**Compact drone for pocket cinema cameras**

**Who it is for**
- Outdoor film crews of public broadcasters, who want moving shots that a large camera drone cannot get close enough for.
- They buy by framework tender. Each target is checked at acceptance, and their own technicians do the repairs with stock spares.

**What it is**
- A 7.5-inch quadcopter, flown by its own video view (FPV), that carries a pocket cinema camera.
- 150 a year. Middle price: cost matters, but picture quality comes first.

**Targets**
- Payload: 1.1 kg (camera, short wide lens, camera battery).
- Take-off mass with payload: 2.7 kg.
- Hover with payload: 0.13 h, from a 22.2 V supply.
- Full thrust: at least three times the take-off weight.
- Ready to fly within 500 x 500 x 300 mm.
- Cinema camera tilts upward, set on the ground, at least from 10 to 30 degrees.
- No part of the aircraft in a picture 45 degrees high.
- In the hover, at most half of the vibration at rotor speed reaches the camera.
- No single failure in the camera's vibration isolation may drop it.
- Lands at 1 m/s with some sideways drift on hard ground, undamaged.
- Camera off in under a minute, with one key.
- Feet and propellers changed in the field; a bent arm changed at the bench.

**Must fit**
- Camera socket 1/4-20, 5.5 mm deep.
- Stock 7.5-inch propellers, 5 mm bore.
- Motor foot: four M3 on a 19 mm circle.
- Circuit boards: 30.5 mm square hole pattern.
- Pilot camera: 20 mm wide, M2 side screws.

**Use and safety**
- Dry weather only.
- Motors stop when the radio link is lost. The battery is isolated by pulling one plug.

## Design

**What 1.1 kg does to a small aircraft**

The camera is over a third of everything that flies, so I start from it. For hard manoeuvres I take 4 g: 1.1 x 4 x 9.81 = 43 N. The other load cases are full thrust on each motor and a 1 m/s landing.

The camera can hang below or stand on top. Below, a picture 45 degrees high, tilted up by 30, looks as far as 52.5 degrees above the horizon, straight into the front propellers. The legs would also have to grow by the height of the camera. So it stands on top, and the battery goes underneath. At the lowest tilt, 5 degrees, the front glass of the lens is about 90 mm above the blades, and they reach 117 mm ahead of it. They lie some 37 degrees below the horizon, while the picture ends at 17.5.

The motors stand on a 220 mm square. That leaves 220 - 190.5 = 29.5 mm between neighbouring propellers and keeps the craft small.

**Thrust and current**

I estimate the take-off mass at 1.10 kg of payload, 1.13 kg of other bought parts and about 0.87 kg of made parts and screws: 3.1 kg. Each rotor then lifts 7.6 N in the hover and needs about 0.1 N m; the motor is rated at 0.2. At 22,000 rpm I expect 27 N for 0.37 N m, against a peak of 0.38, which is a thin margin. At 1,250 rpm/V the motor gives 7.6 mN m per ampere, so the peak is 50 A, inside the controller's 60 A a channel. Four motors draw 200 A for seconds. The plug takes 300 A in bursts.

I buy the wound stators and magnet rings, and make base, bell and shaft. Two 685 bearings sit in each base. With the motor off its arm, shaft and bell lift out after one screw. Upward thrust reaches the lower bearing through an O-ring that also preloads the pair, so the rotor may rise a little at full power.

**A frame that carries the camera to the motors**

Four arms, 14 x 6 mm in 7075-T6, are gripped between a 3 mm main plate and two clamp plates. In the landing each leg absorbs 0.5 x 3.1/4 x 1² = 0.39 J, which is about 170 N over 4.5 mm of travel. I add 40 N of drift at the tip. At the outer root hole, even if the plates took nothing, the arm sees (170 x 99 + 40 x 69) / 64.8 = 302 MPa, against about 500. That leaves out the hole's notch and repeated landings, which have to be worked out before release.

For the camera, the simple answer is a pivot on the deck alone. A sideways 43 N, 64 mm above the pivot, is 2.8 N m. On two deck clamps 13 mm apart that makes a pair of 213 N forces on a 3 mm plate. I therefore run the pivot tube right across the craft to a tower on each side truss. The towers are 233 mm apart, where 12 N would hold the same moment. How clamps and towers share it needs a test. The towers' necks leave 10 mm to the blade tips.

Trusses and braces are 3 mm plate on edge, 10 mm deep, and tie the arm ends into a ring. Their ends hook into the arms and lie in grooves of a motor seat. The grooves are 0.04 mm shallower than the tongues, so the motor screws clamp them and no extra fasteners are needed. My rough estimate at a tongue's root in the landing is 340 MPa. It is the frame's most stressed spot, and its relief hole needs the same work.

Carbon laminate in the same sections would be about as stiff and save some 190 g. The shop I plan on has no laminate, so I use aluminium and pay in mass. The frame's flat pieces are routed, so the roots of their tabs and the corners of the slots for them get 1.7 mm relief holes.

**Legs as springs**

The legs are TPU cones, hollow with four ribs, injection-moulded: 600 a year, in a shape that draws straight off its core. A printed PETG cap joins each one to its arm. Two motor screws pass through the cap in aluminium sleeves, so the motor does not depend on plastic staying tight. The lowest thing under the craft, the battery's hanging balance plug, clears the floor by 9.5 mm. The cones take 4.5 of that and the arms' bending 170 x 99³ / (3 x 71,000 x 252) = 3.1, which leaves 1.9 mm on flat ground.

**Quiet picture, held tilt**

A motorised gimbal would add mass, and the brief wants tilt set on the ground. Two brackets swing on the tube in acetal bushes, and an M4 screw squeezes a slotted quadrant against a post. I want 3 N m of hold. Counting one friction face at 31.5 mm radius and 0.15, that needs 635 N; 1 N m on the screw gives 1 / (0.2 x 0.004) = 1,250 N. The slot's ends stop the tilt at 5 and 35 degrees. At 35, a bracket's rear eye still passes 0.7 mm above the deck.

The camera's clamp hangs on four silicone dampers of about 75 N/mm each. On 1.1 kg that gives a bounce near 83 Hz. The hover is at 190 Hz, so 1 / ((190/83)² - 1) = 0.24 gets through. Softer dampers would pass less, but the camera already rocks sideways at about 30 Hz, and half the stiffness would take that to 21. I set the rear pair 75 mm apart, against 47 in front, to help. A metal post runs through each damper and its ear, with a washer wider than the ear's hole, so a torn damper leaves the camera hanging.

The camera keeps a 38 mm dovetail shoe. Its screw passes 4 mm of shoe and 1 mm of rubber, so 4.5 mm enters the 5.5 mm socket. A lip behind the camera stops twist, and the screw's slot lets the shoe slide until the lip touches. One M4 screw opens the jaw; the camera then moves 3 mm to the right and lifts off. Should that screw work loose in flight, the camera could fall on someone, so a 5 mm ball-detent pin, pulled by hand, lies across the screw's head in two lugs of the clamp. Behind it a slack screw backs out 0.6 mm at most, the pin's play included. The opening between lip and jaw is then 34.6 mm, and the shoe is 38 wide, so it stays in. The pin also covers the key's socket and has to come out first, which adds a few seconds to the camera's removal.

**Wires, building and repair**

Speed controller, flight controller and video unit stack on the 30.5 mm pattern, on soft grommets. Three leads run along each arm. The receiver and satellite leads share one pin-out, so a swap damages nothing. Aerial and antenna holders are printed.

Motors and cradle are built on the bench. Arms, tail fin, clamp plates and battery plate go on the main plate, then trusses, seats, motors and legs, then boards, nose and tail antenna holder, then the deck with its tube, and last camera, battery and propellers. Feet unscrew by hand. An arm comes out after its cable tie is cut, its motor, truss and brace are freed and two root screws are undone, the inner one through a hole in the battery plate. Truss and brace are held at their far ends too, so the legs and motor screws of the two neighbouring arms and the tube's end screw come out as well. The motor leads are soldered, so a new motor needs an iron.

**Against the brief**

- Payload 1.1 kg: to be load-tested; the thrust leaves room for it, but the deck's share of the 43 N is still to be worked out.
- Take-off mass 2.7 kg: missed, at about 3.1 kg. Carbon would still leave 2.9. The craft would fail at acceptance, so the buyer has to be asked before the tender whether 3.1 kg will do; if not, the flat pieces must go to a shop that cuts laminate, and another 0.2 kg has to be found in the other parts.
- Hover 0.13 h: to be tested. At about 31 A it uses 4.0 of the pack's 4.5 Ah, which leaves little reserve. With the usual fifth left in the pack it is 3.6 / 31 = 0.116 h, so mass must fall or the pack grow.
- Thrust: 4 x 27 / (3.1 x 9.81) = 3.55 times the weight, to be tested.
- Size: met, 428 x 411 x 264 mm, with antennas, propeller discs and the camera at full tilt.
- Tilt: met, 5 to 35 degrees. Clear picture: met at both ends.
- Vibration: about a quarter, to be tested. The frame's own first mode, near 80 Hz, lies close to the camera's bounce, so the two must be calculated together.
- Camera retention: met by the posts; if one's screw breaks, three still hold.
- Landing: to be tested; a landing on one leg is harder than my case and needs its own sum first.
- Camera removal: one key, met; the minute is to be timed.
- Feet, propellers and arms: met; one M5 nut frees a propeller.
- Stock spares: propellers, bearings and screws are; arms, legs and some motor parts are my own, so the buyer has to be asked if a kit will do.
- Interfaces: met, with 5 mm shafts, M3 on 19 mm, 30.5 mm boards, 20 mm between the cheeks.
- Link loss: to be tested. Isolation by one plug: met.
- Price: not costed; due before the tender.

Two more weak spots remain. The camera's grip puts the centre of mass about 6 mm to the right, which asks some 5 per cent more than an even share of the right rotors. Counting that offset alone, the craft held level at full thrust has 3.4 times its weight; tilting the camera also shifts the balance fore and aft, which is still to be added. The blade tips pass the nose cheeks at under 8 mm; the frame's flex there is still to be calculated.

The model doesn't have the savings in mass named above yet: its flat pieces are still aluminium, and the further 0.2 kg has not been taken out of the other parts.

design.py (build123d, millimetres) builds the pieces and their assembly, and ends with product, the parts list, where each made piece names the folder of its shop programs. Its other words: bodies: what moves as one, the first standing still; joins: how the copies of a body hold; joints: a tree, each at 0 in the pose drawn; holds_by: the pair that keeps a setting, or hand, or load; stops: copies that meet at the end of a range; cables: drawn only; order: each copy with the way it comes from, and how far; show: about six seconds of the product at work; in_place: wound, tied or threaded where it sits; yearly: how many are made in a year; spec: the ratings, loads, sizes and flows of such a product; drives: what moves each axis; tools: tool points with their payload; balances: it walks, flies, swims or balances. Part 1 of 3:

FILE: design.py
"""7.5-inch FPV cinema quadcopter. The nose points to -x, the craft's left side to -y."""

import math
from functools import cache

from build123d import *


# ---- Holes and cutters
M3_CLEAR, M4_CLEAR = 3.2, 4.3
RELIEF = 1.7  # drilled in the inside corners of tabs and mortises
TAB_PLAY, PRINT_PLAY = 0.2, 0.4
TAPPING_CLEAR, TAPPING_PILOT = 2.4, 1.8
PRESS_NUT_HOLE, WASHER_T = 4.2, 0.5
LEAD_IN, DRIVER_HOLE = 0.4, 6.5
TAP_DRILL = {3: 2.5, 4: 3.3}

MOTOR_X = 110
REACH = MOTOR_X * math.sqrt(2)
CORNERS = [(-1, -1), (-1, 1), (1, 1), (1, -1)]  # front left, front right, rear right, rear left
THIN, PLATE, ARM_T = 2, 3, 6
MAIN_Z = 63
ARM_Z = MAIN_Z + PLATE
CLAMP_Z = ARM_Z + ARM_T
BAY_Z = CLAMP_Z + PLATE
MOTOR_Z = CLAMP_Z + ARM_T
DECK_Z = 110
ARM_W, ARM_ROOT, PAD_D, PAD_BLEND, PAD_HOLE = 14, 35, 28, 5, 7
INNER_BOLT, OUTER_BOLT = 30, 40  # x and y of the two screws in each arm root
LOBE_R, MAIN_LOBE_W = 62, 17
MAIN_WAIST, MAIN_NOSE, MAIN_TAIL, MAIN_VENT = 29, 44, 78, 20
BAY_X, NOSE_X, NOSE_W, TAIL_X, TAIL_W = 44, 69, 34, 79, 13  # clamp plates
DECK_EAR, DECK_WAIST, DECK_NOSE, DECK_NOSE_W, DECK_TAIL = 4.5, 21, 50, 33, 23
DECK_SLOT = (-39.5, -18, 8)  # from, to, width: the quadrant dips through it
STANDOFF_D, STANDOFF_THREAD = 5, 7
STANDOFF_L = DECK_Z - BAY_Z
SEAT_D, SEAT_HOLE = 30, 8.5
MOTOR_PCD = 19  # four M3 on a 19 mm circle, the usual foot of this motor size

# ---- Trusses and braces
BAR_Z, BAR_H, BAR_END = 67.5, 10, 93
BAR_OFFSET = 6.5  # from the motor's axis out to the bar's middle plane
TONGUE_H, HOOK_FROM, HOOK_TO, HOOK_H = 4.4, 8.5, 4, 4.5  # the hook is measured from the motor's axis
TONGUE_PINCH = 0.04  # the seat's groove is so much shallower than the tongue, so that the motor screws clamp it
TOWER_FOOT, TOWER_NECK, TOWER_KNEE, TOWER_HEAD = 27, 4.7, 101, 5.8
WINDOW_IN, WINDOW_OUT, WINDOW_Z, WINDOW_TOP = 2.8, 23.5, 73.5, 95
TUBE_Z = 124

# ---- Nose and tail
CHEEK_GAP = 20  # for a 20 mm pilot camera
CHEEK_FRONT, CHEEK_TOP, CHEEK_FOOT_TAB, CHEEK_TOP_TAB = -76, 127, (-62, -52), (-47, -42)
PILOT_AT, PILOT_TILT, PILOT_MAX, PILOT_LOCK = (-63, 103), 25, 40, 6  # the second screw, under the pivot
HOLDER_SCREW, FRICTION_T = (-64, 78.5), 0.3
NOSE_SCREW_X = -61  # draws holder and cheeks down on the clamp plate
FIN_FOOT, FIN_NECK, FIN_TOP = (45, 77), (50, 60), 110.5
FIN_NUT_AT, FIN_NUT = (62, ARM_Z + 2.5), (5.5, 1.8)  # a square nut in a T slot draws the fin down on the main plate
FIN_SLOT, FIN_SCREW, TAIL_HOLDER_W = (FIN_NECK[0], 74), (sum(FIN_NECK) / 2, FIN_TOP - 5), 13
SMA_D, SMA_HOLE, SMA_WALL, SMA_AF, SMA_PITCH = 6.35, 6.8, 3, 8, 25.4 / 36  # SMA, 1/4-36 UNS
SMA_KEY = SMA_AF / 2 + 0.3  # a wall beside the jack's hexagon keeps it from turning
NOSE_SMA = Location((-78.5, 0, 78), (0, -150, 0))
TAIL_SMA = Location((66, 0, 127.7), (0, 49, 0))
NOSE_CAP = Location((-200, 0, 23.5), (0, -90, 0))
PLUG_END, TAIL_STEM = 15, 86
CLIP_R, CLIP_ENDS, CLIP_W, CLIP_FOOT, CLIP_TOP, TIE_X = 109, (-14, 4.5), 18, 56.4, 69.6, -9
AERIAL_Z, AERIAL_HUB, HUB_SEAT, HUB_MOUTH, HUB_LIP = 60, 5, 4.9, 4.4, 8
SADDLE_W, SADDLE_SCREW, SHELF_DROP, SHELF_L = 7, -BAR_H - 1.4, 3.5, 22

# ---- Legs
SEAM_Z, CONE_D, TIP_D = 55, 29.5, 4
CONE_LINES, CONE_LINE_R = (-7.5, 7.5), 0.5  # two fine grooves down the outer side
CONE_WALL, CONE_BOSS, CONE_RIB, POCKET_Z, CORE_Z, INSERT_D, INSERT_L = 2.5, 10, 4, 31, 11, 5, 8  # the cone's inside
INSERT_MELT, CORE_D = 0.4, 4.4  # the insert's seat is so much under its knurl, which melts its way in; the core hole's mouth
PIP_D, PIP_H = 3.4, 0.7
CAP_D, CAP_FOOT_D, CAP_LINES = 34, 30, (59.5, 63.5, 67.5)
CAP_SCREW_Z, CAP_WELL, CAP_MOUTH, LEG_BOLT_Z = 61.5, 7.6, 0.75, 63.1
LEG_SLEEVE_D, LEG_SLEEVE_HEAD, LEG_SLEEVE_RIM, CAP_NIP = 4.6, 7, 0.5, 0.05

# ---- Motor, size 3110
BASE_D, BASE_H, SCALLOP_R, SCALLOP_COUNT = 25, 4, 2.2, 8
SHOULDER_D, STATOR_Z, STATOR_H, STATOR_D, STATOR_BORE, TEETH = 15.6, 6, 10, 31, 14, 12
BEARING_BORE, BEARING_D, BEARING_W, RACE_D, LAND_D, HOUSING_D = 5, 11, 5, 6.9, 9.6, 11.02  # bearing 685, bonded in its seat
BALL_D, BALL_CIRCLE = 1.6, 7.8
LOW_BEARING_Z, TOP_BEARING_Z = 1, 12.5
BASE_TOP = TOP_BEARING_Z + BEARING_W
BELL_D, RING_BORE, RING_Z, RING_TOP, POLES, AIR_GAP = 37.5, 35.3, 5, 18, 14, 0.25
RING_LINE, RING_BOND, MAGNET_GAP = 14.5, 0.04, 1.4
SPIGOT_Z, BELL_ROOM, BELL_FLOOR, BELL_RIM, BELL_CROWN, BOSS_D = 15.6, 33, 18.6, 20, 23.5, 13
SPOKES, SPOKE_W, VENT_IN, VENT_OUT = 9, 2.2, 8.5, 15.8
HUB_Z, HUB_H, HUB_D, HUB_BORE = 25, 8, 13.5, 5.1
SHAFT_Z, SHAFT_TOP, JOURNAL_D, COLLAR_D, SHAFT_SEAT, SHAFT_PRESS = 0.2, 44, 4.99, 6.8, 5.5, 0.03  # the journal slides into its bearings
NECK_D, NECK_Z, NECK_W, SHAFT_THREAD = 3.8, 30.5, 1.6, 6.5

# ---- Propeller, 7.5 x 3.7 inches
PROP_D, BLADES, EDGE_LAND = 190.5, 3, 0.3
# radius, chord, blade angle, thickness, sweep, height of the chord's middle above the hub's foot
BLADE = [(5, 8.5, 31, 2.4, 0, 3.6), (12, 11, 30, 2.2, 0.3, 3.8), (22, 14.5, 25, 1.8, 1, 4), (36, 17, 20, 1.5, 1.6, 4),
         (52, 17, 16, 1.3, 1.6, 4), (68, 15.5, 12.5, 1.1, 1, 4), (82, 12.5, 10.5, 0.9, -0.2, 3.9), (90, 9.5, 9.5, 0.8, -1.5, 3.7),
         (PROP_D / 2 - 0.2, 4, 9, 0.6, -3.6, 3.4)]
PHASES = [127, 30, 148, 77]

# ---- Cross tube and cradle; the cradle's sizes run aft and up from the tube's axis
TUBE_STOCK, TUBE_WALL, TUBE_D = 9.525, 1.2, 9.45  # drawn tube, ground to size
PLUG_SEAT, PLUG_GAP, PLUG_L = 7.4, 0.08, 10  # the tapped insert in each end of the tube
END_D, END_L, END_FLOOR, END_BORE = 11.5, 11, 5, 9.5
TRUSS_IN = MOTOR_X + BAR_OFFSET - PLATE / 2
TUBE_L = 2 * (TRUSS_IN - END_FLOOR)
END_WASHER_D, END_WASHER_T = 10.5, 1.5
TILT, TILT_MIN, TILT_MAX = 25, 5, 35
CLAMP_T, CLAMP_Y, CLAMP_BORE, CLAMP_R, CLAMP_TOE, CLAMP_HEEL, SLIT = 6, 3.5, 9.5, 8, -15, 11.3, 1.6
CLAMP_H = TUBE_Z - DECK_Z - PLATE
CLAMP_SCREW_X, PINCH_X = -9, 8
QUADRANT_T, QUADRANT_W, QUADRANT_BORE, LOCK_R, LOCK_DIP, LOCK_SLOT = 6.8, 14, 9.8, 31.5, 11, 4.2
GROOVE_W, GROOVE_DEPTH, GROOVE_R, GROOVE_ARC = 1.6, 1.5, 10, (186, 220)
LOCK_X, LOCK_Z = -LOCK_R * math.cos(math.radians(LOCK_DIP)), TUBE_Z - LOCK_R * math.sin(math.radians(LOCK_DIP))
POST_L, POST_H, POST_T, POST_PITCH = 20, 9.5, 8, 12
LOCK_SPACER_D, LOCK_SPACER_L = 9, 9.6
BRACKET_T, BRACKET_Y, BRACKET_R, BRACKET_BORE, EYE_R = 6, 12.5, 7.5, 11.5, 4
EYE_Z = 2.5
EYES, TIE_AT = [(-32, EYE_Z), (14.5, EYE_Z)], (-15, -2)
BUSH_BORE, BUSH_PRESS, BUSH_FLANGE_D, BUSH_FLANGE_T = 9.6, 0.09, 15, 2.9  # pressing closes the bore to 9.51
SPACER_D = 6
CRADLE_SPACER_L = BRACKET_Y - QUADRANT_T / 2
DAMPER_NECK, DAMPER_D, DAMPER_LIP, DAMPER_SQUEEZE, DAMPER_BORE = 9, 10.5, 1.5, 0.2, 5
DAMPER_POST_D, POST_FEET, EAR_R, EAR_T = 7.5, (1.5, 15.5), 6, 4  # the rear dampers stand far out, against roll
POST_Y, POST_SHANK = BRACKET_Y + BRACKET_T, EAR_T + 2 * DAMPER_LIP
EARS = [(x, POST_Y + foot + POST_SHANK / 2) for (x, _), foot in zip(EYES, POST_FEET)]  # x and y of their middles
SHOE_W, SHOE_T, SHOE_LAND, SHOE_ENDS = 38, 4, 0.8, (-50, 20)  # the camera plate is an Arca-type shoe: 38 wide, with 45 degree flanks
TRAY_Z, TRAY_T, TRAY_TOP, LIP_GRIP = 8.5, 3, 15, 2.2  # the shoe's clamp
SHOE_Z = TRAY_Z + TRAY_T
FLANK = SHOE_W / 2 + SHOE_Z + SHOE_LAND  # y + z on the shoe's right flank
TRAY_WINDOW, HEAD_HOLE, SHOE_SHIFT = (-6, 12, 21), 13, 3  # from, to and width over the tube clamps; room for the camera screw
JAW_ENDS, JAW_GAP, JAW_GRIP, JAW_T, JAW_SCREW_Z, JAW_THREAD = (-21, -9), 1, 1.8, 5, 8, 11.5
RAIL_Z, RAIL_W, RAIL_BEVEL = 4, 9, 2
CATCH_D, CATCH_L, CATCH_HOLE, CATCH_R, CATCH_Z, CATCH_GAP = 5, 25, 5.2, 4.2, 10.5, 0.5  # a pin across the jaw screw's head
CATCH_LUGS = ((-27, -22), (-7, -2))  # from and to, either side of the jaw
TRIPOD_X, TRIPOD_D, TRIPOD_PITCH, TRIPOD_CLEAR, TRIPOD_DEPTH = -20, 6.35, 25.4 / 20, 6.6, 5.5  # ISO 1222: 1/4-20 UNC, the screw stands 4.5 proud
BACK_LIP_W, BACK_LIP_T, BACK_LIP_H, BACK_LIP_BEVEL = 30, 2.4, 4, 1  # its bevel bears on the camera's lower rear edge, against twist
TRIPOD_TRAVEL = 6  # the screw's slot lets the shoe slide until that lip touches
PAD_T = 1
CAMERA_Z = SHOE_Z + SHOE_T + PAD_T
LENS_AT = Location((-48, 0, 64), (0, -90, 0))
SLEEVE_Y, SLEEVE_L, SLEEVE_D, XT30 = -57, 36.5, 13, (10.2, 5.2, 10)  # XT30: width, height, drop below the tube
LUG_W, LUG_DROP, LUG_AT, SLEEVE_SLIT = 10, 8, 32.5, 18  # the sleeve's clamp

# ---- Battery
BATTERY, BATTERY_X, BATTERY_R = (104, 72, 42), 10, 5
HANGER_L, BATTERY_PLATE_T = 5, 1.9
BATTERY_PLATE_Z = MAIN_Z - HANGER_L - BATTERY_PLATE_T
BATTERY_Z = BATTERY_PLATE_Z - PAD_T - BATTERY[2]
STRAP_X, STRAP_W, STRAP_T = (-17, 27), 15, 1.2
QS8_AT, QS8, QS8_PITCH, QS8_POLES = (97, 24), (14, 28), 36, 14  # QS8 panel socket; the pack has 28 of room to slide aft
QS8_UP, QS8_DOWN, QS8_GRIP, QS8_CUP = 8, 16, 13, 4

# ---- Boards
STACK = 30.5  # the standard stack pattern, with 4 mm grommet holes
STACK_HOLE, BOARD_T, GROMMET_H, NUT_H = 4, 1.6, 8, 2.4
GROMMET_Z = [ARM_Z + NUT_H + k * GROMMET_H for k in range(3)]
ESC_Z, FC_Z, VIDEO_Z = (z + (GROMMET_H - BOARD_T) / 2 for z in GROMMET_Z)
ESC_SIZE, FC_SIZE, FC_CORNER, PHASE_PITCH = (41, 44.5), 39, 4, 3.8
# ways, and x, y and heading of each socket's mouth on the flight controller
SOCKETS = {"esc": (8, -19, 0, 180), "video": (6, 19, -5, 0), "satellite": (4, 19, 5.5, 0), "receiver": (4, 0, 19, 90)}
RECEIVER_X = -34
CAN_D, CAN_ENDS, CAN_TIE = 10, (23.5, 43.5), (34, 6)  # the capacitor, and x and y of the holes for its tie
FUSE, FUSE_AT, FUSE_PITCH = (8.5, 4, 8), (-32, -15), 5

ON_FLOOR = (Align.CENTER, Align.CENTER, Align.MIN)
HANGING = (Align.CENTER, Align.CENTER, Align.MAX)


# ======== Sketch helpers
def polar(radius, angle):
    return radius * math.cos(math.radians(angle)), radius * math.sin(math.radians(angle))


def diagonal(along, across, sx=1, sy=1):
    """A point on the arm that runs toward (sx, sy); across is toward the craft's side."""
    return sx * (along - across) / math.sqrt(2), sy * (along + across) / math.sqrt(2)


def rounded(*corners):
    """A flat face through corners (x, y) or (x, y, radius)."""
    points, runs = [Vector(c[0], c[1]) for c in corners], []
    for k, (corner, p) in enumerate(zip(corners, points)):
        radius = corner[2] if len(corner) > 2 else 0
        back, on = (points[k - 1] - p).normalized(), (points[(k + 1) % len(points)] - p).normalized()
        half = math.radians(back.get_angle(on)) / 2
        leg = radius / math.tan(half)
        runs.append((p + back * leg, p + (back + on).normalized() * (radius / math.sin(half) - radius), p + on * leg) if radius else (p,))
    edges = []
    for run, following in zip(runs, runs[1:] + runs[:1]):
        if len(run) == 3:
            edges.append(Edge.make_three_point_arc(*run))
        if (run[-1] - following[0]).length > 1e-6:
            edges.append(Edge.make_line(run[-1], following[0]))
    face = Face(Wire(edges))
    return face if face.normal_at().Z > 0 else -face


def belt(*wheels):
    """The face that a belt encloses, anticlockwise round wheels (x, y, radius); a negative radius presses in from outside."""
    spans = []
    for (x0, y0, r0), (x1, y1, r1) in zip(wheels, wheels[1:] + wheels[:1]):
        out = math.degrees(math.atan2(y1 - y0, x1 - x0) - math.acos((r0 - r1) / math.hypot(x1 - x0, y1 - y0)))
        spans.append((out, Vector(x0, y0) + polar(r0, out), Vector(x1, y1) + polar(r1, out)))
    edges = []
    for (x, y, r), (came, _, arrive), (goes, leave, reach) in zip(wheels, spans[-1:] + spans, spans):
        wrap = (goes - came) % 360 if r > 0 else -((came - goes) % 360)
        edges += [Edge.make_three_point_arc(arrive, Vector(x, y) + polar(r, came + wrap / 2), leave), Edge.make_line(leave, reach)]
    return Face(Wire(edges))


def mirrored(half, axis):
    """The corners of a symmetric outline, from those on one side of the x (0) or y (1) axis."""
    return [*half, *((c[0], -c[1], *c[2:]) if axis == 0 else (-c[0], *c[1:]) for c in reversed(half))]


def square(half):
    return [(sx * half, sy * half) for sx, sy in CORNERS]


@cache
def mortise(length, width=PLATE):
    """The hole for a tab, with its corners drilled out."""
    with BuildSketch() as hole:
        Rectangle(length + TAB_PLAY, width + TAB_PLAY)
        with GridLocations(length + TAB_PLAY, width + TAB_PLAY, 2, 2):
            Circle(RELIEF / 2)
    return hole.sketch


def arc_slot(radius, start, end, width):
    with BuildSketch() as slot:
        SlotArc(Edge.make_circle(radius, start_angle=start, end_angle=end), width)
    return slot.sketch


def span(ends):
    """Middle and length of a (from, to) pair."""
    return (ends[0] + ends[1]) / 2, ends[1] - ends[0]


def turned(*profile):
    """A solid of revolution about z through (radius, z) corners."""
    with BuildPart() as part:
        with BuildSketch(Plane.XZ):
            add(rounded(*profile))
        revolve(axis=Axis.Z)
    return part.part


@cache
def blind_thread(d, depth):
    """The room of a tapped hole, from z = 0 up: the thread, and the tap drill's run beyond it."""
    core = TAP_DRILL[d] / 2
    return turned((0, 0), (d / 2, 0), (d / 2, depth), (core, depth), (core, depth + 1.5), (0, depth + 1.5 + 0.6 * core))


def led_in(d, length):
    """The room of a bore from z = 0 up, with a lead-in at each end."""
    r = d / 2
    return turned((0, 0), (r + LEAD_IN, 0), (r, LEAD_IN), (r, length - LEAD_IN), (r + LEAD_IN, length), (0, length))


def spacer(outside, bore, length, edge=0.2):
    r = outside / 2
    return turned((bore / 2, 0), (r - edge, 0), (r, edge), (r, length - edge), (r - edge, length), (bore / 2, length))


# ======== Frame plates
def hook_places(middle):
    """Where the truss and the brace cross an arm's end, at a distance along each from the motor's axis."""
    return [Rot(0, 0, 45 * s) * Pos(-middle, -s * BAR_OFFSET) for s in (1, -1)]


MOTOR_SCREWS = [polar(MOTOR_PCD / 2, 45 + 90 * k) for k in range(4)]
ARM_SCREWS, LEG_SCREWS = MOTOR_SCREWS[0::2], MOTOR_SCREWS[1::2]  # two bear on the arm itself, two hold the leg as well


def make_arm():
    """The origin is on the motor's axis; x points away from the craft's middle."""
    root = ARM_ROOT - REACH
    with BuildPart() as arm:
        with BuildSketch() as plan:
            add(rounded(*mirrored([(root, -ARM_W / 2, 3), (0, -ARM_W / 2)], 0)))
            Circle(PAD_D / 2)
            fillet([v for v in plan.vertices() if -PAD_D / 2 < v.X < 0 and abs(abs(v.Y) - ARM_W / 2) < 0.01], PAD_BLEND)
            Circle(PAD_HOLE / 2, mode=Mode.SUBTRACT)
            with Locations(*MOTOR_SCREWS, *[(bolt * math.sqrt(2) - REACH, 0) for bolt in (INNER_BOLT, OUTER_BOLT)]):
                Circle(M3_CLEAR / 2, mode=Mode.SUBTRACT)
            middle, length = span((HOOK_TO, HOOK_FROM))
            with Locations(*hook_places(middle)):
                add(mortise(length), mode=Mode.SUBTRACT)
        extrude(amount=ARM_T)
    return arm.part


SEAT_GROOVE = (HOOK_TO - 1.7, SEAT_D / 2 + 3)


def make_motor_seat():
    """Lies on the arm's end and clamps the hooks of truss and brace."""
    with BuildPart() as seat:
        with BuildSketch():
            Circle(SEAT_D / 2)
            Circle(SEAT_HOLE / 2, mode=Mode.SUBTRACT)
            with Locations(*MOTOR_SCREWS):
                Circle(M3_CLEAR / 2, mode=Mode.SUBTRACT)
        extrude(amount=ARM_T)
        middle, length = span(SEAT_GROOVE)
        with BuildSketch():
            with Locations(*hook_places(middle)):
                SlotOverall(length, PLATE + TAB_PLAY)
        extrude(amount=TONGUE_H - TONGUE_PINCH, mode=Mode.SUBTRACT)
    return seat.part


HOOKED_END = [(BAR_END, BAR_Z, 0.5), (BAR_END, CLAMP_Z, 0.9), (MOTOR_X - HOOK_FROM, CLAMP_Z), (MOTOR_X - HOOK_FROM, CLAMP_Z - HOOK_H, 0.8),
              (MOTOR_X - HOOK_TO, CLAMP_Z - HOOK_H, 0.8), (MOTOR_X - HOOK_TO, CLAMP_Z + TONGUE_H, 0.8),
              (BAR_END + 1.5, CLAMP_Z + TONGUE_H, 1), (BAR_END, BAR_Z + BAR_H, 1)]
HOOK_RELIEFS = mirrored([(MOTOR_X - HOOK_FROM, CLAMP_Z)], 1)


def make_brace():
    with BuildPart() as brace:
        with BuildSketch():
            add(rounded(*mirrored(HOOKED_END, 1)))
            with Locations(*HOOK_RELIEFS):
                Circle(RELIEF / 2, mode=Mode.SUBTRACT)
        extrude(amount=PLATE)
    return brace.part


def make_side_truss():
    with BuildPart() as truss:
        with BuildSketch() as side:
            add(rounded(*mirrored([*HOOKED_END, (TOWER_FOOT, BAR_Z + BAR_H, 6), (TOWER_NECK, TOWER_KNEE, 12), (TOWER_NECK, TUBE_Z)], 1)))
            with Locations((0, TUBE_Z)):
                Circle(TOWER_HEAD)
            fillet([v for v in side.vertices() if TUBE_Z - TOWER_HEAD < v.Y < TUBE_Z - 1], 4)
            for s in (1, -1):
                add(rounded((s * WINDOW_IN, WINDOW_Z, 1.5), (s * WINDOW_OUT, WINDOW_Z, 1.5), (s * WINDOW_IN, WINDOW_TOP, 1.5)), mode=Mode.SUBTRACT)
            with Locations((0, TUBE_Z)):
                Circle(M3_CLEAR / 2, mode=Mode.SUBTRACT)
            with Locations(*HOOK_RELIEFS):
                Circle(RELIEF / 2, mode=Mode.SUBTRACT)
        extrude(amount=PLATE)
    return truss.part


QS8_SCREWS = [(QS8_AT[0], QS8_AT[1] + s * QS8_PITCH / 2) for s in (-1, 1)]


def make_main_plate():
    """Carries the arm roots, the boards and, on its tail, the battery socket."""
    side, ahead = diagonal(LOBE_R, MAIN_LOBE_W / 2), diagonal(LOBE_R, -MAIN_LOBE_W / 2)
    lean = side[1] - side[0]
    flank = mirrored([(*side, 4), (MAIN_WAIST - lean, MAIN_WAIST, 14)], 1)
    nose = mirrored([(-ahead[0], ahead[1], 4), (-MAIN_NOSE, MAIN_NOSE - lean, 6)], 0)
    low, high, end = QS8_SCREWS[0][1] - 5, QS8_SCREWS[1][1] + 5, QS8_AT[0] + QS8[0] / 2 + 4
    tail = [(ahead[0], -ahead[1], 4), (MAIN_NOSE, lean - MAIN_NOSE, 6), (FIN_NECK[0] + 4, -TAIL_W / 2, 8), (MAIN_TAIL, -TAIL_W / 2, 8),
            (end, low, 5), (end, high, 5), (MAIN_TAIL, high - 6, 30), (sum(side) - high + 6, high - 6, 6)]
    with BuildPart() as plate:
        with BuildSketch():
            add(rounded(*flank, *nose, *[(-x, -y, r) for x, y, r in flank], *tail))
            Circle(MAIN_VENT / 2, mode=Mode.SUBTRACT)
            add(rounded((BAY_X + 6, 8, 5), (MAIN_TAIL + 4, 8, 5), (MAIN_TAIL + 4, high - 14, 5), (BAY_X + 14, high - 14, 5)), mode=Mode.SUBTRACT)
            with Locations(*square(INNER_BOLT), *square(OUTER_BOLT), *square(STACK / 2), *mirrored([CAN_TIE], 0), (FIN_NUT_AT[0], 0)):
                Circle(M3_CLEAR / 2, mode=Mode.SUBTRACT)
            with Locations(QS8_AT):
                RectangleRounded(QS8[0] + 0.4, QS8[1] + 0.4, 1.5, mode=Mode.SUBTRACT)
            with Locations(*QS8_SCREWS):
                Circle(2.7 / 2, mode=Mode.SUBTRACT)
        extrude(amount=PLATE)
    return plate.part


def clamp_plate(s, reach, width):
    """The outline over two arm roots, fore (s = -1) or aft, with a tongue of that reach and width."""
    lobe = [(*diagonal(along, across * ARM_W / 2, s), 4) for along, across in ((LOBE_R, -1), (LOBE_R, 1), (ARM_ROOT + 1.5, 1), (ARM_ROOT + 1.5, -1))]
    with BuildSketch() as plan:
        add(rounded(*mirrored([(s * reach, width / 2, 3), (s * (BAY_X + 9), width / 2, 5), *lobe, (s * BAY_X, 17, 6)], 0)))
        with Locations((s * INNER_BOLT, INNER_BOLT), (s * INNER_BOLT, -INNER_BOLT)):
            Circle(M3_CLEAR / 2, mode=Mode.SUBTRACT)
        with Locations((s * OUTER_BOLT, OUTER_BOLT), (s * OUTER_BOLT, -OUTER_BOLT)):
            Circle(PRESS_NUT_HOLE / 2, mode=Mode.SUBTRACT)
    return plan.sketch


CHEEK_Y = (CHEEK_GAP + PLATE) / 2


def make_front_clamp_plate():
    middle, length = span(CHEEK_FOOT_TAB)
    with BuildPart() as plate:
        with BuildSketch():
            add(clamp_plate(-1, NOSE_X, NOSE_W))
            with Locations((middle, CHEEK_Y), (middle, -CHEEK_Y)):
                add(mortise(length), mode=Mode.SUBTRACT)
            with Locations((NOSE_SCREW_X, 0)):
                Circle(TAPPING_CLEAR / 2, mode=Mode.SUBTRACT)
        extrude(amount=PLATE)
    return plate.part


def make_rear_clamp_plate():
    middle, length = span(FIN_SLOT)
    with BuildPart() as plate:
        with BuildSketch():
            add(clamp_plate(1, TAIL_X, TAIL_W))
            with Locations((middle, 0)):
                add(mortise(length), mode=Mode.SUBTRACT)
        extrude(amount=PLATE)
    return plate.part


CLAMP_SCREWS = [(x, s * (CLAMP_Y + CLAMP_T / 2)) for x in (CLAMP_SCREW_X, PINCH_X) for s in (-1, 1)]
POST_SCREWS = [(LOCK_X + s * POST_PITCH / 2, (QUADRANT_T + POST_T) / 2) for s in (-1, 1)]


def make_deck():
    b, nose = INNER_BOLT, DECK_NOSE_W / 2
    half = [(-DECK_NOSE + 3, 3 - nose, 3), (-b - 11, -nose - 5, -5), (-b, -b, DECK_EAR), (0, -DECK_WAIST - 30, -30), (b, -b, DECK_EAR)]
    with BuildPart() as deck:
        with BuildSketch():
            add(belt(*half, (DECK_TAIL + 30, 0, -30), *[(x, -y, r) for x, y, r in reversed(half)]))
            with Locations(*square(b), *CLAMP_SCREWS, *POST_SCREWS):
                Circle(M3_CLEAR / 2, mode=Mode.SUBTRACT)
            middle, length = span(DECK_SLOT)
            with Locations((middle, 0)):
                RectangleRounded(length, DECK_SLOT[2], 1.2, mode=Mode.SUBTRACT)
            middle, length = span(CHEEK_TOP_TAB)
            with Locations((middle, CHEEK_Y), (middle, -CHEEK_Y)):
                add(mortise(length), mode=Mode.SUBTRACT)
        extrude(amount=PLATE)
    return deck.part


def make_nose_cheek():
    foot, hump = BAY_Z, -DECK_NOSE - 0.8
    (a, b), (c, d) = CHEEK_FOOT_TAB, CHEEK_TOP_TAB
    with BuildPart() as cheek:
        with BuildSketch():
            add(rounded((CHEEK_FRONT, foot, 2), (a, foot), (a, CLAMP_Z, 0.5), (b, CLAMP_Z, 0.5), (b, foot), (-BAY_X - 1, foot, 1),
                        (-BAY_X - 1, DECK_Z - 12, 10), (d + 2, DECK_Z - 4, 2), (d + 2, DECK_Z, 0.5), (d, DECK_Z), (d, DECK_Z + PLATE, 0.5),
                        (c, DECK_Z + PLATE, 0.5), (c, DECK_Z), (hump, DECK_Z), (hump, DECK_Z + 7, 4), (CHEEK_FRONT + 3, CHEEK_TOP, 8), (CHEEK_FRONT, PILOT_AT[1], 30)))
            with Locations((a, foot), (b, foot), (c, DECK_Z), (d, DECK_Z), (hump, DECK_Z)):
                Circle(RELIEF / 2, mode=Mode.SUBTRACT)
            with Locations(PILOT_AT):
                Circle(2.1 / 2, mode=Mode.SUBTRACT)
                add(arc_slot(PILOT_LOCK, 270 - PILOT_MAX, 270, 2.2), mode=Mode.SUBTRACT)
            with Locations(HOLDER_SCREW):
                Circle(TAPPING_CLEAR / 2, mode=Mode.SUBTRACT)
        extrude(amount=PLATE)
    return cheek.part


def make_tail_fin():
    """Its foot, caught under the rear clamp plate."""
    (a, b), (c, d), f, rise = FIN_FOOT, FIN_SLOT, FIN_NECK[1], BAY_Z + 2
    with BuildPart() as fin:
        with BuildSketch():
            add(rounded((a, ARM_Z, 0.5), (b, ARM_Z, 0.5), (b, CLAMP_Z, 0.5), (d, CLAMP_Z), (d, rise, 2), (f, rise + 12, 16), (f, FIN_TOP, 1),
                        (c, FIN_TOP, 1), (c, CLAMP_Z), (a, CLAMP_Z, 0.5)))
            with Locations((c, CLAMP_Z), (d, CLAMP_Z)):
                Circle(RELIEF / 2, mode=Mode.SUBTRACT)
            with Locations(FIN_SCREW):
                Circle(TAPPING_CLEAR / 2, mode=Mode.SUBTRACT)
            with Locations((FIN_NUT_AT[0], ARM_Z)):
                SlotOverall(2 * (ARM_T + 1), M3_CLEAR, rotation=90, mode=Mode.SUBTRACT)
            height = FIN_NUT[1] + TAB_PLAY
            with Locations((FIN_NUT_AT[0], FIN_NUT_AT[1] + height / 2)):
                SlotCenterToCenter(FIN_NUT[0], height, mode=Mode.SUBTRACT)
        extrude(amount=PLATE)
    return fin.part


def make_battery_plate():
    """Hangs under the main plate."""
    b, half = OUTER_BOLT, BATTERY[1] / 2
    with BuildPart() as plate:
        with BuildSketch():
            add(rounded(*mirrored(mirrored([(b + 4, b + 4, 3.9), (b - 4, b + 4, 3.9), (b - 4, half, 1.4)], 1), 0)))
            with Locations(*square(b)):
                Circle(M3_CLEAR / 2, mode=Mode.SUBTRACT)
            with Locations(*square(INNER_BOLT)):
                Circle(DRIVER_HOLE / 2, mode=Mode.SUBTRACT)
            with Locations(*square(STACK / 2)):
                RectangleRounded(22, 22, 7, mode=Mode.SUBTRACT)
        extrude(amount=BATTERY_PLATE_T)
    return plate.part


def make_battery_pad():
    with BuildPart() as pad:
        with BuildSketch():
            RectangleRounded(2 * OUTER_BOLT, 2 * INNER_BOLT - DRIVER_HOLE - 1.5, 5)
            with Locations(*square(STACK / 2)):
                Circle(DRIVER_HOLE / 2, mode=Mode.SUBTRACT)
        extrude(amount=PAD_T)
    return pad.part


def make_standoff():
    with BuildPart() as post:
        add(turned((0, 0), (STANDOFF_D / 2 - 0.2, 0), (STANDOFF_D / 2, 0.2), (STANDOFF_D / 2, STANDOFF_L - 0.2), (STANDOFF_D / 2 - 0.2, STANDOFF_L), (0, STANDOFF_L)))
        with Locations(Location(), Location((0, 0, STANDOFF_L), (180, 0, 0))):
            add(blind_thread(3, STANDOFF_THREAD), mode=Mode.SUBTRACT)
    return post.part


def make_hanger():
    return spacer(SPACER_D, M3_CLEAR, HANGER_L)


# ======== Legs
LEG_SLEEVE_CONE = LEG_SLEEVE_HEAD / 2 + CAP_SCREW_Z + LEG_SLEEVE_RIM  # radius + z on the cone under the sleeve's head
LEG_SLEEVE = [(LEG_SLEEVE_D / 2 - 0.2, ARM_Z), (LEG_SLEEVE_D / 2, ARM_Z - 0.2), (LEG_SLEEVE_D / 2, LEG_SLEEVE_CONE - LEG_SLEEVE_D / 2),
              (LEG_SLEEVE_HEAD / 2, CAP_SCREW_Z + LEG_SLEEVE_RIM), (LEG_SLEEVE_HEAD / 2, CAP_SCREW_Z)]


def make_leg_sleeve():
    """Takes a motor screw's force straight to the arm."""
    return turned(*LEG_SLEEVE, (M3_CLEAR / 2, CAP_SCREW_Z), (M3_CLEAR / 2, ARM_Z))


def make_leg_cap():
    """Cups the arm's end."""
    top, foot, belly = CAP_D / 2, CAP_FOOT_D / 2, CAP_LINES[1]
    wall = lambda z: min(top, foot + (top - foot) * (z - SEAM_Z) / (belly - SEAM_Z))
    lines = [p for z in CAP_LINES for p in ((wall(z - 1), z - 1), (wall(z) - 0.2, z), (wall(z + 1), z + 1))]
    with BuildPart() as cap:
        add(turned((0, SEAM_Z), (foot - 0.6, SEAM_Z), (wall(SEAM_Z + 0.7), SEAM_Z + 0.7), *lines, (top, CLAMP_Z - 1.1), (top - 0.9, CLAMP_Z - 0.2), (0, CLAMP_Z - 0.2)))
        with BuildSketch(Plane.XY.offset(ARM_Z)):
            Circle(PAD_D / 2 + 0.25)
            add(rounded((0, 0), (-CAP_D, CAP_D * CAP_MOUTH), (-CAP_D, -CAP_D * CAP_MOUTH)))
        extrude(amount=ARM_T, mode=Mode.SUBTRACT)
        with BuildSketch(Plane.XY.offset(LEG_BOLT_Z)):
            RegularPolygon(7.3 / 2, 6, major_radius=False)
        extrude(amount=ARM_T, mode=Mode.SUBTRACT)
        with Locations((0, 0, SEAM_Z)):
            Cylinder(4.5 / 2, ARM_Z - SEAM_Z, align=ON_FLOOR, mode=Mode.SUBTRACT)
        with Locations(*[(x, y, CAP_SCREW_Z) for x, y in ARM_SCREWS]):
            Cylinder(CAP_WELL / 2, ARM_Z - CAP_SCREW_Z, align=ON_FLOOR, mode=Mode.SUBTRACT)
        well, hole, seat = CAP_WELL / 2, (LEG_SLEEVE_D + PRINT_PLAY) / 2, LEG_SLEEVE_CONE - CAP_NIP
        with Locations(*LEG_SCREWS):
            add(turned((0, SEAM_Z), (well, SEAM_Z), (well, seat - well), (hole, seat - hole), (hole, ARM_Z), (0, ARM_Z)), mode=Mode.SUBTRACT)
    return cap.part


CONE_RIM_Z = SEAM_Z - 0.6


def cone_radius(z):
    return TIP_D / 2 + (CONE_D - TIP_D) / 2 * z / CONE_RIM_Z


def cone_hollows():
    """The insert's seat, a core hole under it, and four pockets between drafted ribs."""
    seat, drafted = (INSERT_D - INSERT_MELT) / 2, (SEAM_Z - POCKET_Z) * math.tan(math.radians(0.7))
    with BuildPart() as hollows:
        add(turned((CONE_BOSS / 2, SEAM_Z), (CONE_BOSS / 2 + drafted, POCKET_Z), (cone_radius(POCKET_Z) - CONE_WALL, POCKET_Z), (cone_radius(SEAM_Z) - CONE_WALL, SEAM_Z)))
        for turn in (45, 135):
            with BuildSketch(Plane.XZ.rotated((0, 0, turn))):
                add(rounded(*mirrored([(CONE_RIB / 2 + drafted, POCKET_Z), (CONE_RIB / 2, SEAM_Z)], 1)))
            extrude(amount=CONE_D, both=True, mode=Mode.SUBTRACT)
        add(turned((0, CORE_Z), (1.2, CORE_Z, 0.8), (CORE_D / 2, SEAM_Z - INSERT_L), (seat, SEAM_Z - INSERT_L), (seat, SEAM_Z), (0, SEAM_Z)))
    return hollows.part


def make_leg_cone():
    """TPU 95 Shore A, the craft's landing spring. It turns onto the cap's bolt by hand until two pips click into the cap's screw wells."""
    low, line = TIP_D, CONE_LINE_R
    with BuildPart() as cone:
        add(turned((0, 0), (TIP_D / 2, 0, 1), (CONE_D / 2, CONE_RIM_Z), (CONE_D / 2 - 0.6, SEAM_Z), (0, SEAM_Z)))
        add(cone_hollows(), mode=Mode.SUBTRACT)
        with Locations(*[(x, y, SEAM_Z) for x, y in LEG_SCREWS]):
            Cone(PIP_D / 2, PIP_D / 2 - PIP_H, PIP_H, align=ON_FLOOR)
        for angle in CONE_LINES:
            foot, head = (Vector(*polar(cone_radius(z) + out, angle), z) for z, out in ((low, line + 0.05), (SEAM_Z + 1, 0.1)))
            with Locations(Plane(foot, z_dir=head - foot)):
                Cylinder(line, (head - foot).length, align=ON_FLOOR, mode=Mode.SUBTRACT)
    return cone.part


# ======== Motor
BASE_OUTSIDE = [(BASE_D / 2 - 0.3, 0), (BASE_D / 2, 0.3), (BASE_D / 2, BASE_H), (SHOULDER_D / 2, BASE_H), (SHOULDER_D / 2, STATOR_Z),
                (STATOR_BORE / 2 - 0.02, STATOR_Z), (STATOR_BORE / 2 - 0.02, BASE_TOP - 0.4), (STATOR_BORE / 2 - 0.42, BASE_TOP)]
TOP_SEAT = [(HOUSING_D / 2 + 0.3, BASE_TOP), (HOUSING_D / 2, BASE_TOP - 0.3), (HOUSING_D / 2, TOP_BEARING_Z), (LAND_D / 2, TOP_BEARING_Z)]
LOW_SEAT = [(HOUSING_D / 2 + 0.3, 0), (HOUSING_D / 2, 0.3), (HOUSING_D / 2, LOW_BEARING_Z + BEARING_W), (LAND_D / 2, LOW_BEARING_Z + BEARING_W)]
SCALLOPS = [polar(BASE_D / 2, 360 * (k + 0.5) / SCALLOP_COUNT) for k in range(SCALLOP_COUNT)]


def make_motor_base():
    with BuildPart() as base:
        add(turned(*BASE_OUTSIDE, *TOP_SEAT, *reversed(LOW_SEAT)))
        with Locations(*SCALLOPS):
            Cylinder(SCALLOP_R, BASE_H, align=ON_FLOOR, mode=Mode.SUBTRACT)
        with Locations(*MOTOR_SCREWS):
            Cylinder(3 / 2, BASE_H, align=ON_FLOOR, mode=Mode.SUBTRACT)
    return base.part


SPIGOT_R = (RING_BORE - RING_BOND) / 2
BELL_UNDER = [(SPIGOT_R - 0.3, SPIGOT_Z), (SPIGOT_R, SPIGOT_Z + 0.4), (SPIGOT_R, RING_TOP),
              (BELL_D / 2 - 0.4, RING_TOP), (BELL_D / 2, RING_TOP + 0.4), (BELL_D / 2, BELL_RIM - 0.8)]
BELL_OVER = [(BOSS_D / 2 - 0.3, HUB_Z), (BOSS_D / 2, HUB_Z - 0.3), (BOSS_D / 2, BELL_CROWN), (BELL_D / 2 - 0.8, BELL_RIM), (BELL_D / 2, BELL_RIM - 0.8)]


def bell_vent():
    """One window between two spokes, centred on x."""
    half = math.pi / SPOKES
    edge = lambda x: x * math.tan(half) - SPOKE_W / 2 / math.cos(half)
    return rounded(*mirrored([(VENT_IN, -edge(VENT_IN), 1.8), (VENT_OUT, -edge(VENT_OUT), 1.8)], 0))


def make_bell():
    with BuildPart() as bell:
        add(turned(*BELL_UNDER[:-1], *reversed(BELL_OVER), (SHAFT_SEAT / 2, HUB_Z), (SHAFT_SEAT / 2, BELL_FLOOR), (BELL_ROOM / 2, BELL_FLOOR), (BELL_ROOM / 2, SPIGOT_Z)))
        with BuildSketch(Plane.XY.offset(BELL_FLOOR)):
            with PolarLocations(0, SPOKES):
                add(bell_vent())
        extrude(amount=HUB_Z - BELL_FLOOR, mode=Mode.SUBTRACT)
    return bell.part


SEAT_R = (SHAFT_SEAT + SHAFT_PRESS) / 2
SHAFT_LOWER = [(JOURNAL_D / 2 - 0.3, SHAFT_Z), (JOURNAL_D / 2, SHAFT_Z + 0.3), (JOURNAL_D / 2, BASE_TOP), (COLLAR_D / 2, BASE_TOP)]
SHAFT_UPPER = [(2, SHAFT_TOP), (2.5, SHAFT_TOP - 0.5), (2.5, HUB_Z - 0.7), (SEAT_R, HUB_Z - 1.3), (SEAT_R, BELL_FLOOR), (COLLAR_D / 2, BELL_FLOOR)]


def make_motor_shaft():
    """Pressed into the bell up to its collar; M5 for the propeller nut, M3 for the retaining screw, which goes in with thread lock."""
    with BuildPart() as shaft:
        add(turned((0, SHAFT_Z), *SHAFT_LOWER, *reversed(SHAFT_UPPER), (0, SHAFT_TOP)))
        with Locations((0, 0, NECK_Z)):
            add(spacer(COLLAR_D, NECK_D, NECK_W), mode=Mode.SUBTRACT)
        with Locations((0, 0, SHAFT_Z)):
            add(blind_thread(3, SHAFT_THREAD), mode=Mode.SUBTRACT)
    return shaft.part


YOKE_R, SHOE_R, TOOTH_W, COIL = 8.6, 14.5, 2.2, 1.4


def make_stator():
    with BuildPart() as core:
        with BuildSketch():
            Circle(STATOR_D / 2)
            Circle(SHOE_R, mode=Mode.SUBTRACT)
            with PolarLocations(SHOE_R, TEETH, 180 / TEETH):
                Rectangle(4, 1.6, mode=Mode.SUBTRACT)
            Circle(YOKE_R)
            with PolarLocations((YOKE_R + SHOE_R) / 2, TEETH):
                Rectangle(SHOE_R - YOKE_R + 1, TOOTH_W)
            Circle(STATOR_BORE / 2, mode=Mode.SUBTRACT)
        extrude(amount=STATOR_H)
    return core.part


def make_winding():
    """Twelve coils, and the ring of wire that links them."""
    inner, outer = YOKE_R + 1.2, SHOE_R - 0.3
    with BuildPart() as coil:
        with BuildSketch(Plane.YZ.offset(inner)):
            with Locations((0, STATOR_H / 2)):
                RectangleRounded(TOOTH_W + 2 * COIL, STATOR_H + 2 * COIL, 1.6)
                Rectangle(TOOTH_W, STATOR_H, mode=Mode.SUBTRACT)
        extrude(amount=outer - inner)
    with BuildPart() as winding:
        with Locations((0, 0, -COIL + 0.2)):
            add(spacer(2 * inner + 2, 2 * inner - 1, 0.9))
        with PolarLocations(0, TEETH):
            add(coil.part)
    return winding.part


def make_rotor_ring():
    r, line = BELL_D / 2, RING_LINE
    with BuildPart() as ring:
        add(turned((RING_BORE / 2, RING_Z), (r - 0.5, RING_Z), (r, RING_Z + 0.5), (r, line - 0.4), (r - 0.35, line), (r, line + 0.4),
                   (r, RING_TOP - 0.4), (r - 0.4, RING_TOP), (RING_BORE / 2, RING_TOP)))
        with BuildSketch(Plane.XY.offset(SPIGOT_Z - 0.1)):
            Circle(RING_BORE / 2 + 0.2)
            Circle(STATOR_D / 2 + AIR_GAP, mode=Mode.SUBTRACT)
            with PolarLocations(RING_BORE / 2, POLES):
                Rectangle(6, MAGNET_GAP, mode=Mode.SUBTRACT)
        extrude(amount=-STATOR_H)
    return ring.part


def make_balance_putty():
    with BuildPart() as putty:
        with Locations((RING_BORE / 2 - 0.8, 0, SPIGOT_Z - STATOR_H)):
            Box(1.5, MAGNET_GAP, 4, align=ON_FLOOR)
    return putty.part


def make_inner_ring():
    with BuildPart() as ring:
        add(spacer(RACE_D, BEARING_BORE, BEARING_W, 0.05))
        with Locations((0, 0, BEARING_W / 2)):
            Torus(BALL_CIRCLE / 2, BALL_D / 2 + 0.05, mode=Mode.SUBTRACT)
    return ring.part


def make_outer_ring():
    with BuildPart() as ring:
        add(spacer(BEARING_D, RACE_D + 0.1, BEARING_W))
        with Locations((0, 0, BEARING_W / 2)):
            Torus(BALL_CIRCLE / 2, BALL_D / 2)
    return ring.part


def make_o_ring():
    with BuildPart() as ring:
        Torus(3, 0.5)
    return ring.part


# ======== Propellers
def chord_point(row, hand, along, lift=0):
    """A point of a blade's section: along runs from -0.5 at the trailing edge to 0.5 at the leading edge."""
    radius, chord, angle, _, sweep, height = row
    y, z = polar(along * chord, angle)
    return Vector(radius, hand * (sweep + y), height + z + lift)


def blade_section(row, hand):
    """A flat-bottomed aerofoil with a land at each edge."""
    camber = row[3] - EDGE_LAND
    back = [chord_point(row, hand, along, EDGE_LAND / 2 + camber * part) for along, part in ((0.5, 0), (0.38, 0.68), (0.15, 1), (-0.2, 0.66), (-0.5, 0))]
    tail, nose = (chord_point(row, hand, along, -EDGE_LAND / 2) for along in (-0.5, 0.5))
    return Wire([Edge.make_spline(back, parameters=[0, 0.14, 0.36, 0.7, 1]), Edge.make_line(back[-1], tail), Edge.make_line(tail, nose), Edge.make_line(nose, back[0])])


def propeller(hand):
    """hand 1 turns anticlockwise seen from above."""
    blade = Solid.make_loft([blade_section(row, hand) for row in BLADE])
    with BuildPart() as prop:
        Cylinder(HUB_D / 2, HUB_H, rotation=(0, 0, 180 / BLADES), align=ON_FLOOR)
        with PolarLocations(0, BLADES):
            add(blade)
        Cylinder(HUB_BORE / 2, HUB_H, align=ON_FLOOR, mode=Mode.SUBTRACT)
    return prop.part

def make_propeller_ccw():
    return propeller(1)


def make_propeller_cw():
    return propeller(-1)


# ======== Cross tube and cradle
TUBE_TIP = [(TUBE_D / 2 - 0.4, TUBE_L / 2), (TUBE_D / 2, TUBE_L / 2 - 1)]


def make_cross_tube():
    """Both ends are tapered, to lead it through its bores, and drilled for an insert."""
    bore, floor = TUBE_STOCK / 2 - TUBE_WALL, TUBE_L / 2 - PLUG_L
    return turned(*mirrored([(bore, floor), (PLUG_SEAT / 2, floor), (PLUG_SEAT / 2, TUBE_L / 2), *TUBE_TIP], 0))


def make_tube_insert():
    """Bonded inside the tube, so that all that sits on the tube can come off again."""
    return spacer(PLUG_SEAT - PLUG_GAP, 3, PLUG_L)


END_GROOVE = (END_FLOOR + 1, 0.8, 0.3)  # from, width, depth


def make_tube_end():
    """A loose cap, which the end screw clamps between tube and tower."""
    r, (at, width, depth) = END_D / 2, END_GROOVE
    return turned((M3_CLEAR / 2, 0), (r - 0.4, 0), (r, 0.4), (r, at), (r - depth, at), (r - depth, at + width), (r, at + width), (r, END_L - 0.4), (r - 0.4, END_L),
                  (END_BORE / 2 + 0.3, END_L), (END_BORE / 2, END_L - 0.3), (END_BORE / 2, END_FLOOR), (M3_CLEAR / 2, END_FLOOR))


def make_end_washer():
    r = END_WASHER_D / 2
    return turned((M3_CLEAR / 2, 0), (r, 0), (r, END_WASHER_T - 0.8), (r - 0.8, END_WASHER_T), (M3_CLEAR / 2, END_WASHER_T))


def clamp_outline():
    return rounded((CLAMP_TOE, -CLAMP_H, 0.5), (CLAMP_HEEL, -CLAMP_H, 0.5), (CLAMP_HEEL, 5, 2), (2.5, CLAMP_R, CLAMP_R), (-4.4, CLAMP_R, CLAMP_R), (CLAMP_TOE, 3 - CLAMP_H, 2))


CLAMP_THREAD = 6.5


def make_tube_clamp():
    """One screw holds its toe."""
    with BuildPart() as clamp:
        with BuildSketch():
            add(clamp_outline())
            Rectangle(2 * CLAMP_HEEL, SLIT, align=(Align.MIN, Align.CENTER), mode=Mode.SUBTRACT)
        extrude(amount=CLAMP_T)
        add(led_in(CLAMP_BORE, CLAMP_T), mode=Mode.SUBTRACT)
        with Locations(Location((CLAMP_SCREW_X, -CLAMP_H, CLAMP_T / 2), (-90, 0, 0))):
            add(blind_thread(3, CLAMP_THREAD), mode=Mode.SUBTRACT)
        with Locations(Location((PINCH_X, -CLAMP_H, CLAMP_T / 2), (-90, 0, 0))):
            Cylinder(M3_CLEAR / 2, CLAMP_H, align=ON_FLOOR, mode=Mode.SUBTRACT)
            Cylinder(3 / 2, CLAMP_H + CLAMP_R, align=ON_FLOOR, mode=Mode.SUBTRACT)
    return clamp.part


def quadrant_outline():
    with BuildSketch() as side:
        with Locations((-LOCK_R / 2, 0)):
            SlotCenterToCenter(LOCK_R, QUADRANT_W)
        add(arc_slot(LOCK_R, 180, 180 + LOCK_DIP + TILT_MAX, QUADRANT_W))
        fillet(side.vertices().sort_by_distance((QUADRANT_W / 2 - LOCK_R, -QUADRANT_W / 2, 0))[0], 3)
    return side.sketch


GROOVE_PATH = LOCK_R + QUADRANT_W / 2 - GROOVE_DEPTH + GROOVE_R


def make_quadrant():
    """The ends of its slot stop the tilt."""
    with BuildPart() as quadrant:
        with BuildSketch():
            add(quadrant_outline())
            add(arc_slot(LOCK_R, 180 + LOCK_DIP + TILT_MIN, 180 + LOCK_DIP + TILT_MAX, LOCK_SLOT), mode=Mode.SUBTRACT)
            with Locations(TIE_AT):
                Circle(M3_CLEAR / 2, mode=Mode.SUBTRACT)
        extrude(amount=QUADRANT_T)
        add(led_in(QUADRANT_BORE, QUADRANT_T), mode=Mode.SUBTRACT)
        with BuildSketch(Plane.XY.offset(QUADRANT_T / 2)):
            add(arc_slot(GROOVE_PATH, *GROOVE_ARC, 2 * GROOVE_R))
        extrude(amount=GROOVE_W / 2, both=True, mode=Mode.SUBTRACT)
    return quadrant.part


POST_FOOT = DECK_Z + PLATE - LOCK_Z


def post_outline():
    return rounded(*mirrored([(POST_L / 2, POST_FOOT, 0.5), (POST_L / 2, POST_FOOT + POST_H, 2)], 1))


def make_lock_post():
    """The origin is on the lock screw's axis. It stands behind the quadrant."""
    with BuildPart() as post:
        with BuildSketch():
            add(post_outline())
            Circle(4 / 2, mode=Mode.SUBTRACT)
        extrude(amount=POST_T)
        with Locations(*[Location((s * POST_PITCH / 2, POST_FOOT, POST_T / 2), (-90, 0, 0)) for s in (-1, 1)]):
            Cylinder(3 / 2, POST_H, align=ON_FLOOR, mode=Mode.SUBTRACT)
    return post.part


def make_lock_spacer():
    return spacer(LOCK_SPACER_D, M4_CLEAR, LOCK_SPACER_L)


def make_tilt_bracket():
    """Its back dips under the jaw of the plate clamp; the eyes are tapped for the damper screws."""
    boss, dip = (0, 0, BRACKET_R), [(x, EYE_Z + 4, -4) for x in (JAW_ENDS[1] - 1, JAW_ENDS[0] - 1.5)]
    with BuildPart() as bracket:
        with BuildSketch():
            add(belt((*EYES[0], EYE_R), (*TIE_AT, 4.5), boss, (*EYES[1], EYE_R), boss, *dip))
            with Locations(*EYES):
                Circle(3 / 2, mode=Mode.SUBTRACT)
            with Locations(TIE_AT):
                Circle(M3_CLEAR / 2, mode=Mode.SUBTRACT)
        extrude(amount=BRACKET_T)
        add(led_in(BRACKET_BORE, BRACKET_T), mode=Mode.SUBTRACT)
    return bracket.part


BUSH_OUTSIDE = [((BRACKET_BORE + BUSH_PRESS) / 2 - 0.3, BRACKET_T), ((BRACKET_BORE + BUSH_PRESS) / 2, BRACKET_T - 0.6), ((BRACKET_BORE + BUSH_PRESS) / 2, 0),
                (BUSH_FLANGE_D / 2, 0), (BUSH_FLANGE_D / 2, -BUSH_FLANGE_T)]


def make_pivot_bush():
    with BuildPart() as bush:
        add(turned(*BUSH_OUTSIDE, (0, -BUSH_FLANGE_T), (0, BRACKET_T)))
        with Locations((0, 0, -BUSH_FLANGE_T)):
            add(led_in(BUSH_BORE, BRACKET_T + BUSH_FLANGE_T), mode=Mode.SUBTRACT)
    return bush.part


def make_cradle_spacer():
    return spacer(SPACER_D, M3_CLEAR, CRADLE_SPACER_L)


def make_damper():
    """A spool of silicone, 50 Shore A, in an ear of the plate clamp; post and washer squeeze its lips."""
    lip = EAR_T / 2 + DAMPER_LIP + DAMPER_SQUEEZE
    return turned(*mirrored([(DAMPER_BORE / 2, -lip), (DAMPER_D / 2, -lip, 0.5), (DAMPER_D / 2, -EAR_T / 2), (DAMPER_NECK / 2, -EAR_T / 2)], 0))


def damper_post_profile(foot):
    r, tip = DAMPER_BORE / 2, foot + POST_SHANK
    return [(r - 0.2, tip), (r, tip - 0.4), (r, foot), (DAMPER_POST_D / 2, foot), (DAMPER_POST_D / 2, 0)]


def damper_spindle(foot):
    """A screw clamps it to the bracket; it passes through the ear, so that a torn damper can't drop the camera."""
    return turned(*damper_post_profile(foot), (M3_CLEAR / 2, 0), (M3_CLEAR / 2, foot + POST_SHANK))


def make_damper_post():
    return damper_spindle(POST_FEET[0])


def make_outrigger_post():
    return damper_spindle(POST_FEET[1])


LIP_Y, RAIL_FLANK = SHOE_W / 2 - LIP_GRIP, SHOE_W / 2 - RAIL_BEVEL - RAIL_Z  # y - z on the rail's bevel
JAW_X, JAW_L = span(JAW_ENDS)
JAW_OUT, TRAY_REACH = SHOE_W / 2 + JAW_GAP + JAW_T, EARS[1][1] + EAR_T / 2
CATCH_Y = JAW_OUT + 4 + CATCH_GAP + CATCH_D / 2  # the M4 head is 4 high


def tray_outline():
    """A floor with an outrigger to each rear ear, and a bay for the jaw."""
    (a, b), (c, d) = ((x - EAR_R, x + EAR_R) for x, _ in EARS)
    front, rear = (y + EAR_T / 2 for _, y in EARS)
    return rounded((a, -front), (c, -front, 4), (c, -rear), (d, -rear), (d, rear), (c, rear), (c, SHOE_W / 2, 4), (b, SHOE_W / 2, 4), (b, front), (a, front))


def tray_windows():
    """One over the tube clamps; in the other lies the camera screw's head, so that a slack shoe can't slide out."""
    middle, length = span(TRAY_WINDOW)
    with BuildSketch() as windows:
        with Locations((middle, 0)):
            RectangleRounded(length, TRAY_WINDOW[2], 5)
        with Locations((TRIPOD_X, SHOE_SHIFT / 2)):
            SlotCenterToCenter(SHOE_SHIFT, HEAD_HOLE, rotation=90)
    return windows.sketch


def make_plate_clamp():
    """The quick release: a fixed dovetail lip on the left, and on the right a bevelled rail for the jaw. It hangs on the dampers by four ears; two lugs carry the catch pin."""
    side = SHOE_W / 2
    with BuildPart() as clamp:
        with BuildSketch(Plane.XY.offset(TRAY_Z)):
            add(tray_outline())
            add(tray_windows(), mode=Mode.SUBTRACT)
        extrude(amount=TRAY_TOP - TRAY_Z)
        with BuildSketch(Plane.YZ):
            add(rounded((SHOE_Z - FLANK, SHOE_Z), (TRAY_REACH, SHOE_Z), (TRAY_REACH, TRAY_TOP), (-LIP_Y, TRAY_TOP), (-LIP_Y, FLANK - LIP_Y)))
        extrude(amount=-SHOE_ENDS[0], both=True, mode=Mode.SUBTRACT)
        for x, y in mirrored(EARS, 0):
            with BuildSketch(Plane.XZ.offset(y)):
                with Locations((x, EYE_Z)):
                    Circle(EAR_R)
                    Rectangle(2 * EAR_R, TRAY_Z - EYE_Z, align=(Align.CENTER, Align.MIN))
                    Circle(DAMPER_NECK / 2, mode=Mode.SUBTRACT)
            extrude(amount=EAR_T / 2, both=True)
        with BuildSketch(Plane.YZ.offset(JAW_ENDS[0])):
            add(rounded((side - RAIL_W, RAIL_Z), (side - RAIL_BEVEL, RAIL_Z), (side, RAIL_Z + RAIL_BEVEL), (side, TRAY_Z), (side - RAIL_W, TRAY_Z)))
        extrude(amount=JAW_L)
        for start, end in CATCH_LUGS:
            with BuildSketch(Plane.YZ.offset(start)):
                with Locations((CATCH_Y, TRAY_Z)):
                    Rectangle(CATCH_Y - side + 2, TRAY_T, align=(Align.MAX, Align.MIN))
                with Locations((CATCH_Y, CATCH_Z)):
                    Circle(CATCH_R)
                    Circle(CATCH_HOLE / 2, mode=Mode.SUBTRACT)
            extrude(amount=end - start)
        with Locations(Location((JAW_X, side, JAW_SCREW_Z), (90, 0, 0))):
            add(blind_thread(4, JAW_THREAD), mode=Mode.SUBTRACT)
    return clamp.part


def jaw_outline():
    """y and z of the cradle. The jaw stands off the rail's side, so that its two lips wedge shoe and rail together."""
    root, tip = SHOE_W / 2 + JAW_GAP, SHOE_W / 2 - JAW_GRIP
    top, foot = FLANK - tip + 0.8, tip - RAIL_FLANK - 0.8
    return rounded((tip, foot), (JAW_OUT, foot, 1.5), (JAW_OUT, top, 1.5), (tip, top), (tip, FLANK - tip), (root, FLANK - root, 3), (root, root - RAIL_FLANK, 3), (tip, tip - RAIL_FLANK))


def make_clamp_jaw():
    with BuildPart() as jaw:
        with BuildSketch():
            add(jaw_outline())
        extrude(amount=JAW_L)
        with Locations(Location((0, JAW_SCREW_Z, JAW_L / 2), (0, 90, 0))):
            Cylinder(M4_CLEAR / 2, JAW_OUT, align=ON_FLOOR, mode=Mode.SUBTRACT)
    return jaw.part


def make_catch_pin():
    """Keeps the jaw screw from backing out. A sprung ball behind the second lug holds it; z = 0 is under its head."""
    r, tip = CATCH_D / 2, CATCH_L + 4
    with BuildPart() as pin:
        add(turned((0, -9), (4, -9, 0.5), (4, -6), (3, -5), (3, -1), (4, -1), (4, 0), (r, 0), (r, tip - 0.7), (r - 0.7, tip), (0, tip)))
        with Locations((r - 0.7, 0, CATCH_L + 1)):
            Sphere(1)
    return pin.part


def shoe_outline():
    return rounded(*mirrored([(SHOE_ENDS[0], -SHOE_W / 2, 5), (SHOE_ENDS[1], -SHOE_W / 2, 3)], 0))


def tripod_slot(width):
    with BuildSketch() as slot:
        with Locations((TRIPOD_X, 0)):
            SlotCenterToCenter(TRIPOD_TRAVEL, width)
    return slot.face()


BACK_LIP_X = SHOE_ENDS[1] - BACK_LIP_T


def back_lip_outline():
    return rounded(*mirrored([(BACK_LIP_X, -BACK_LIP_W / 2), (SHOE_ENDS[1], -BACK_LIP_W / 2)], 0))
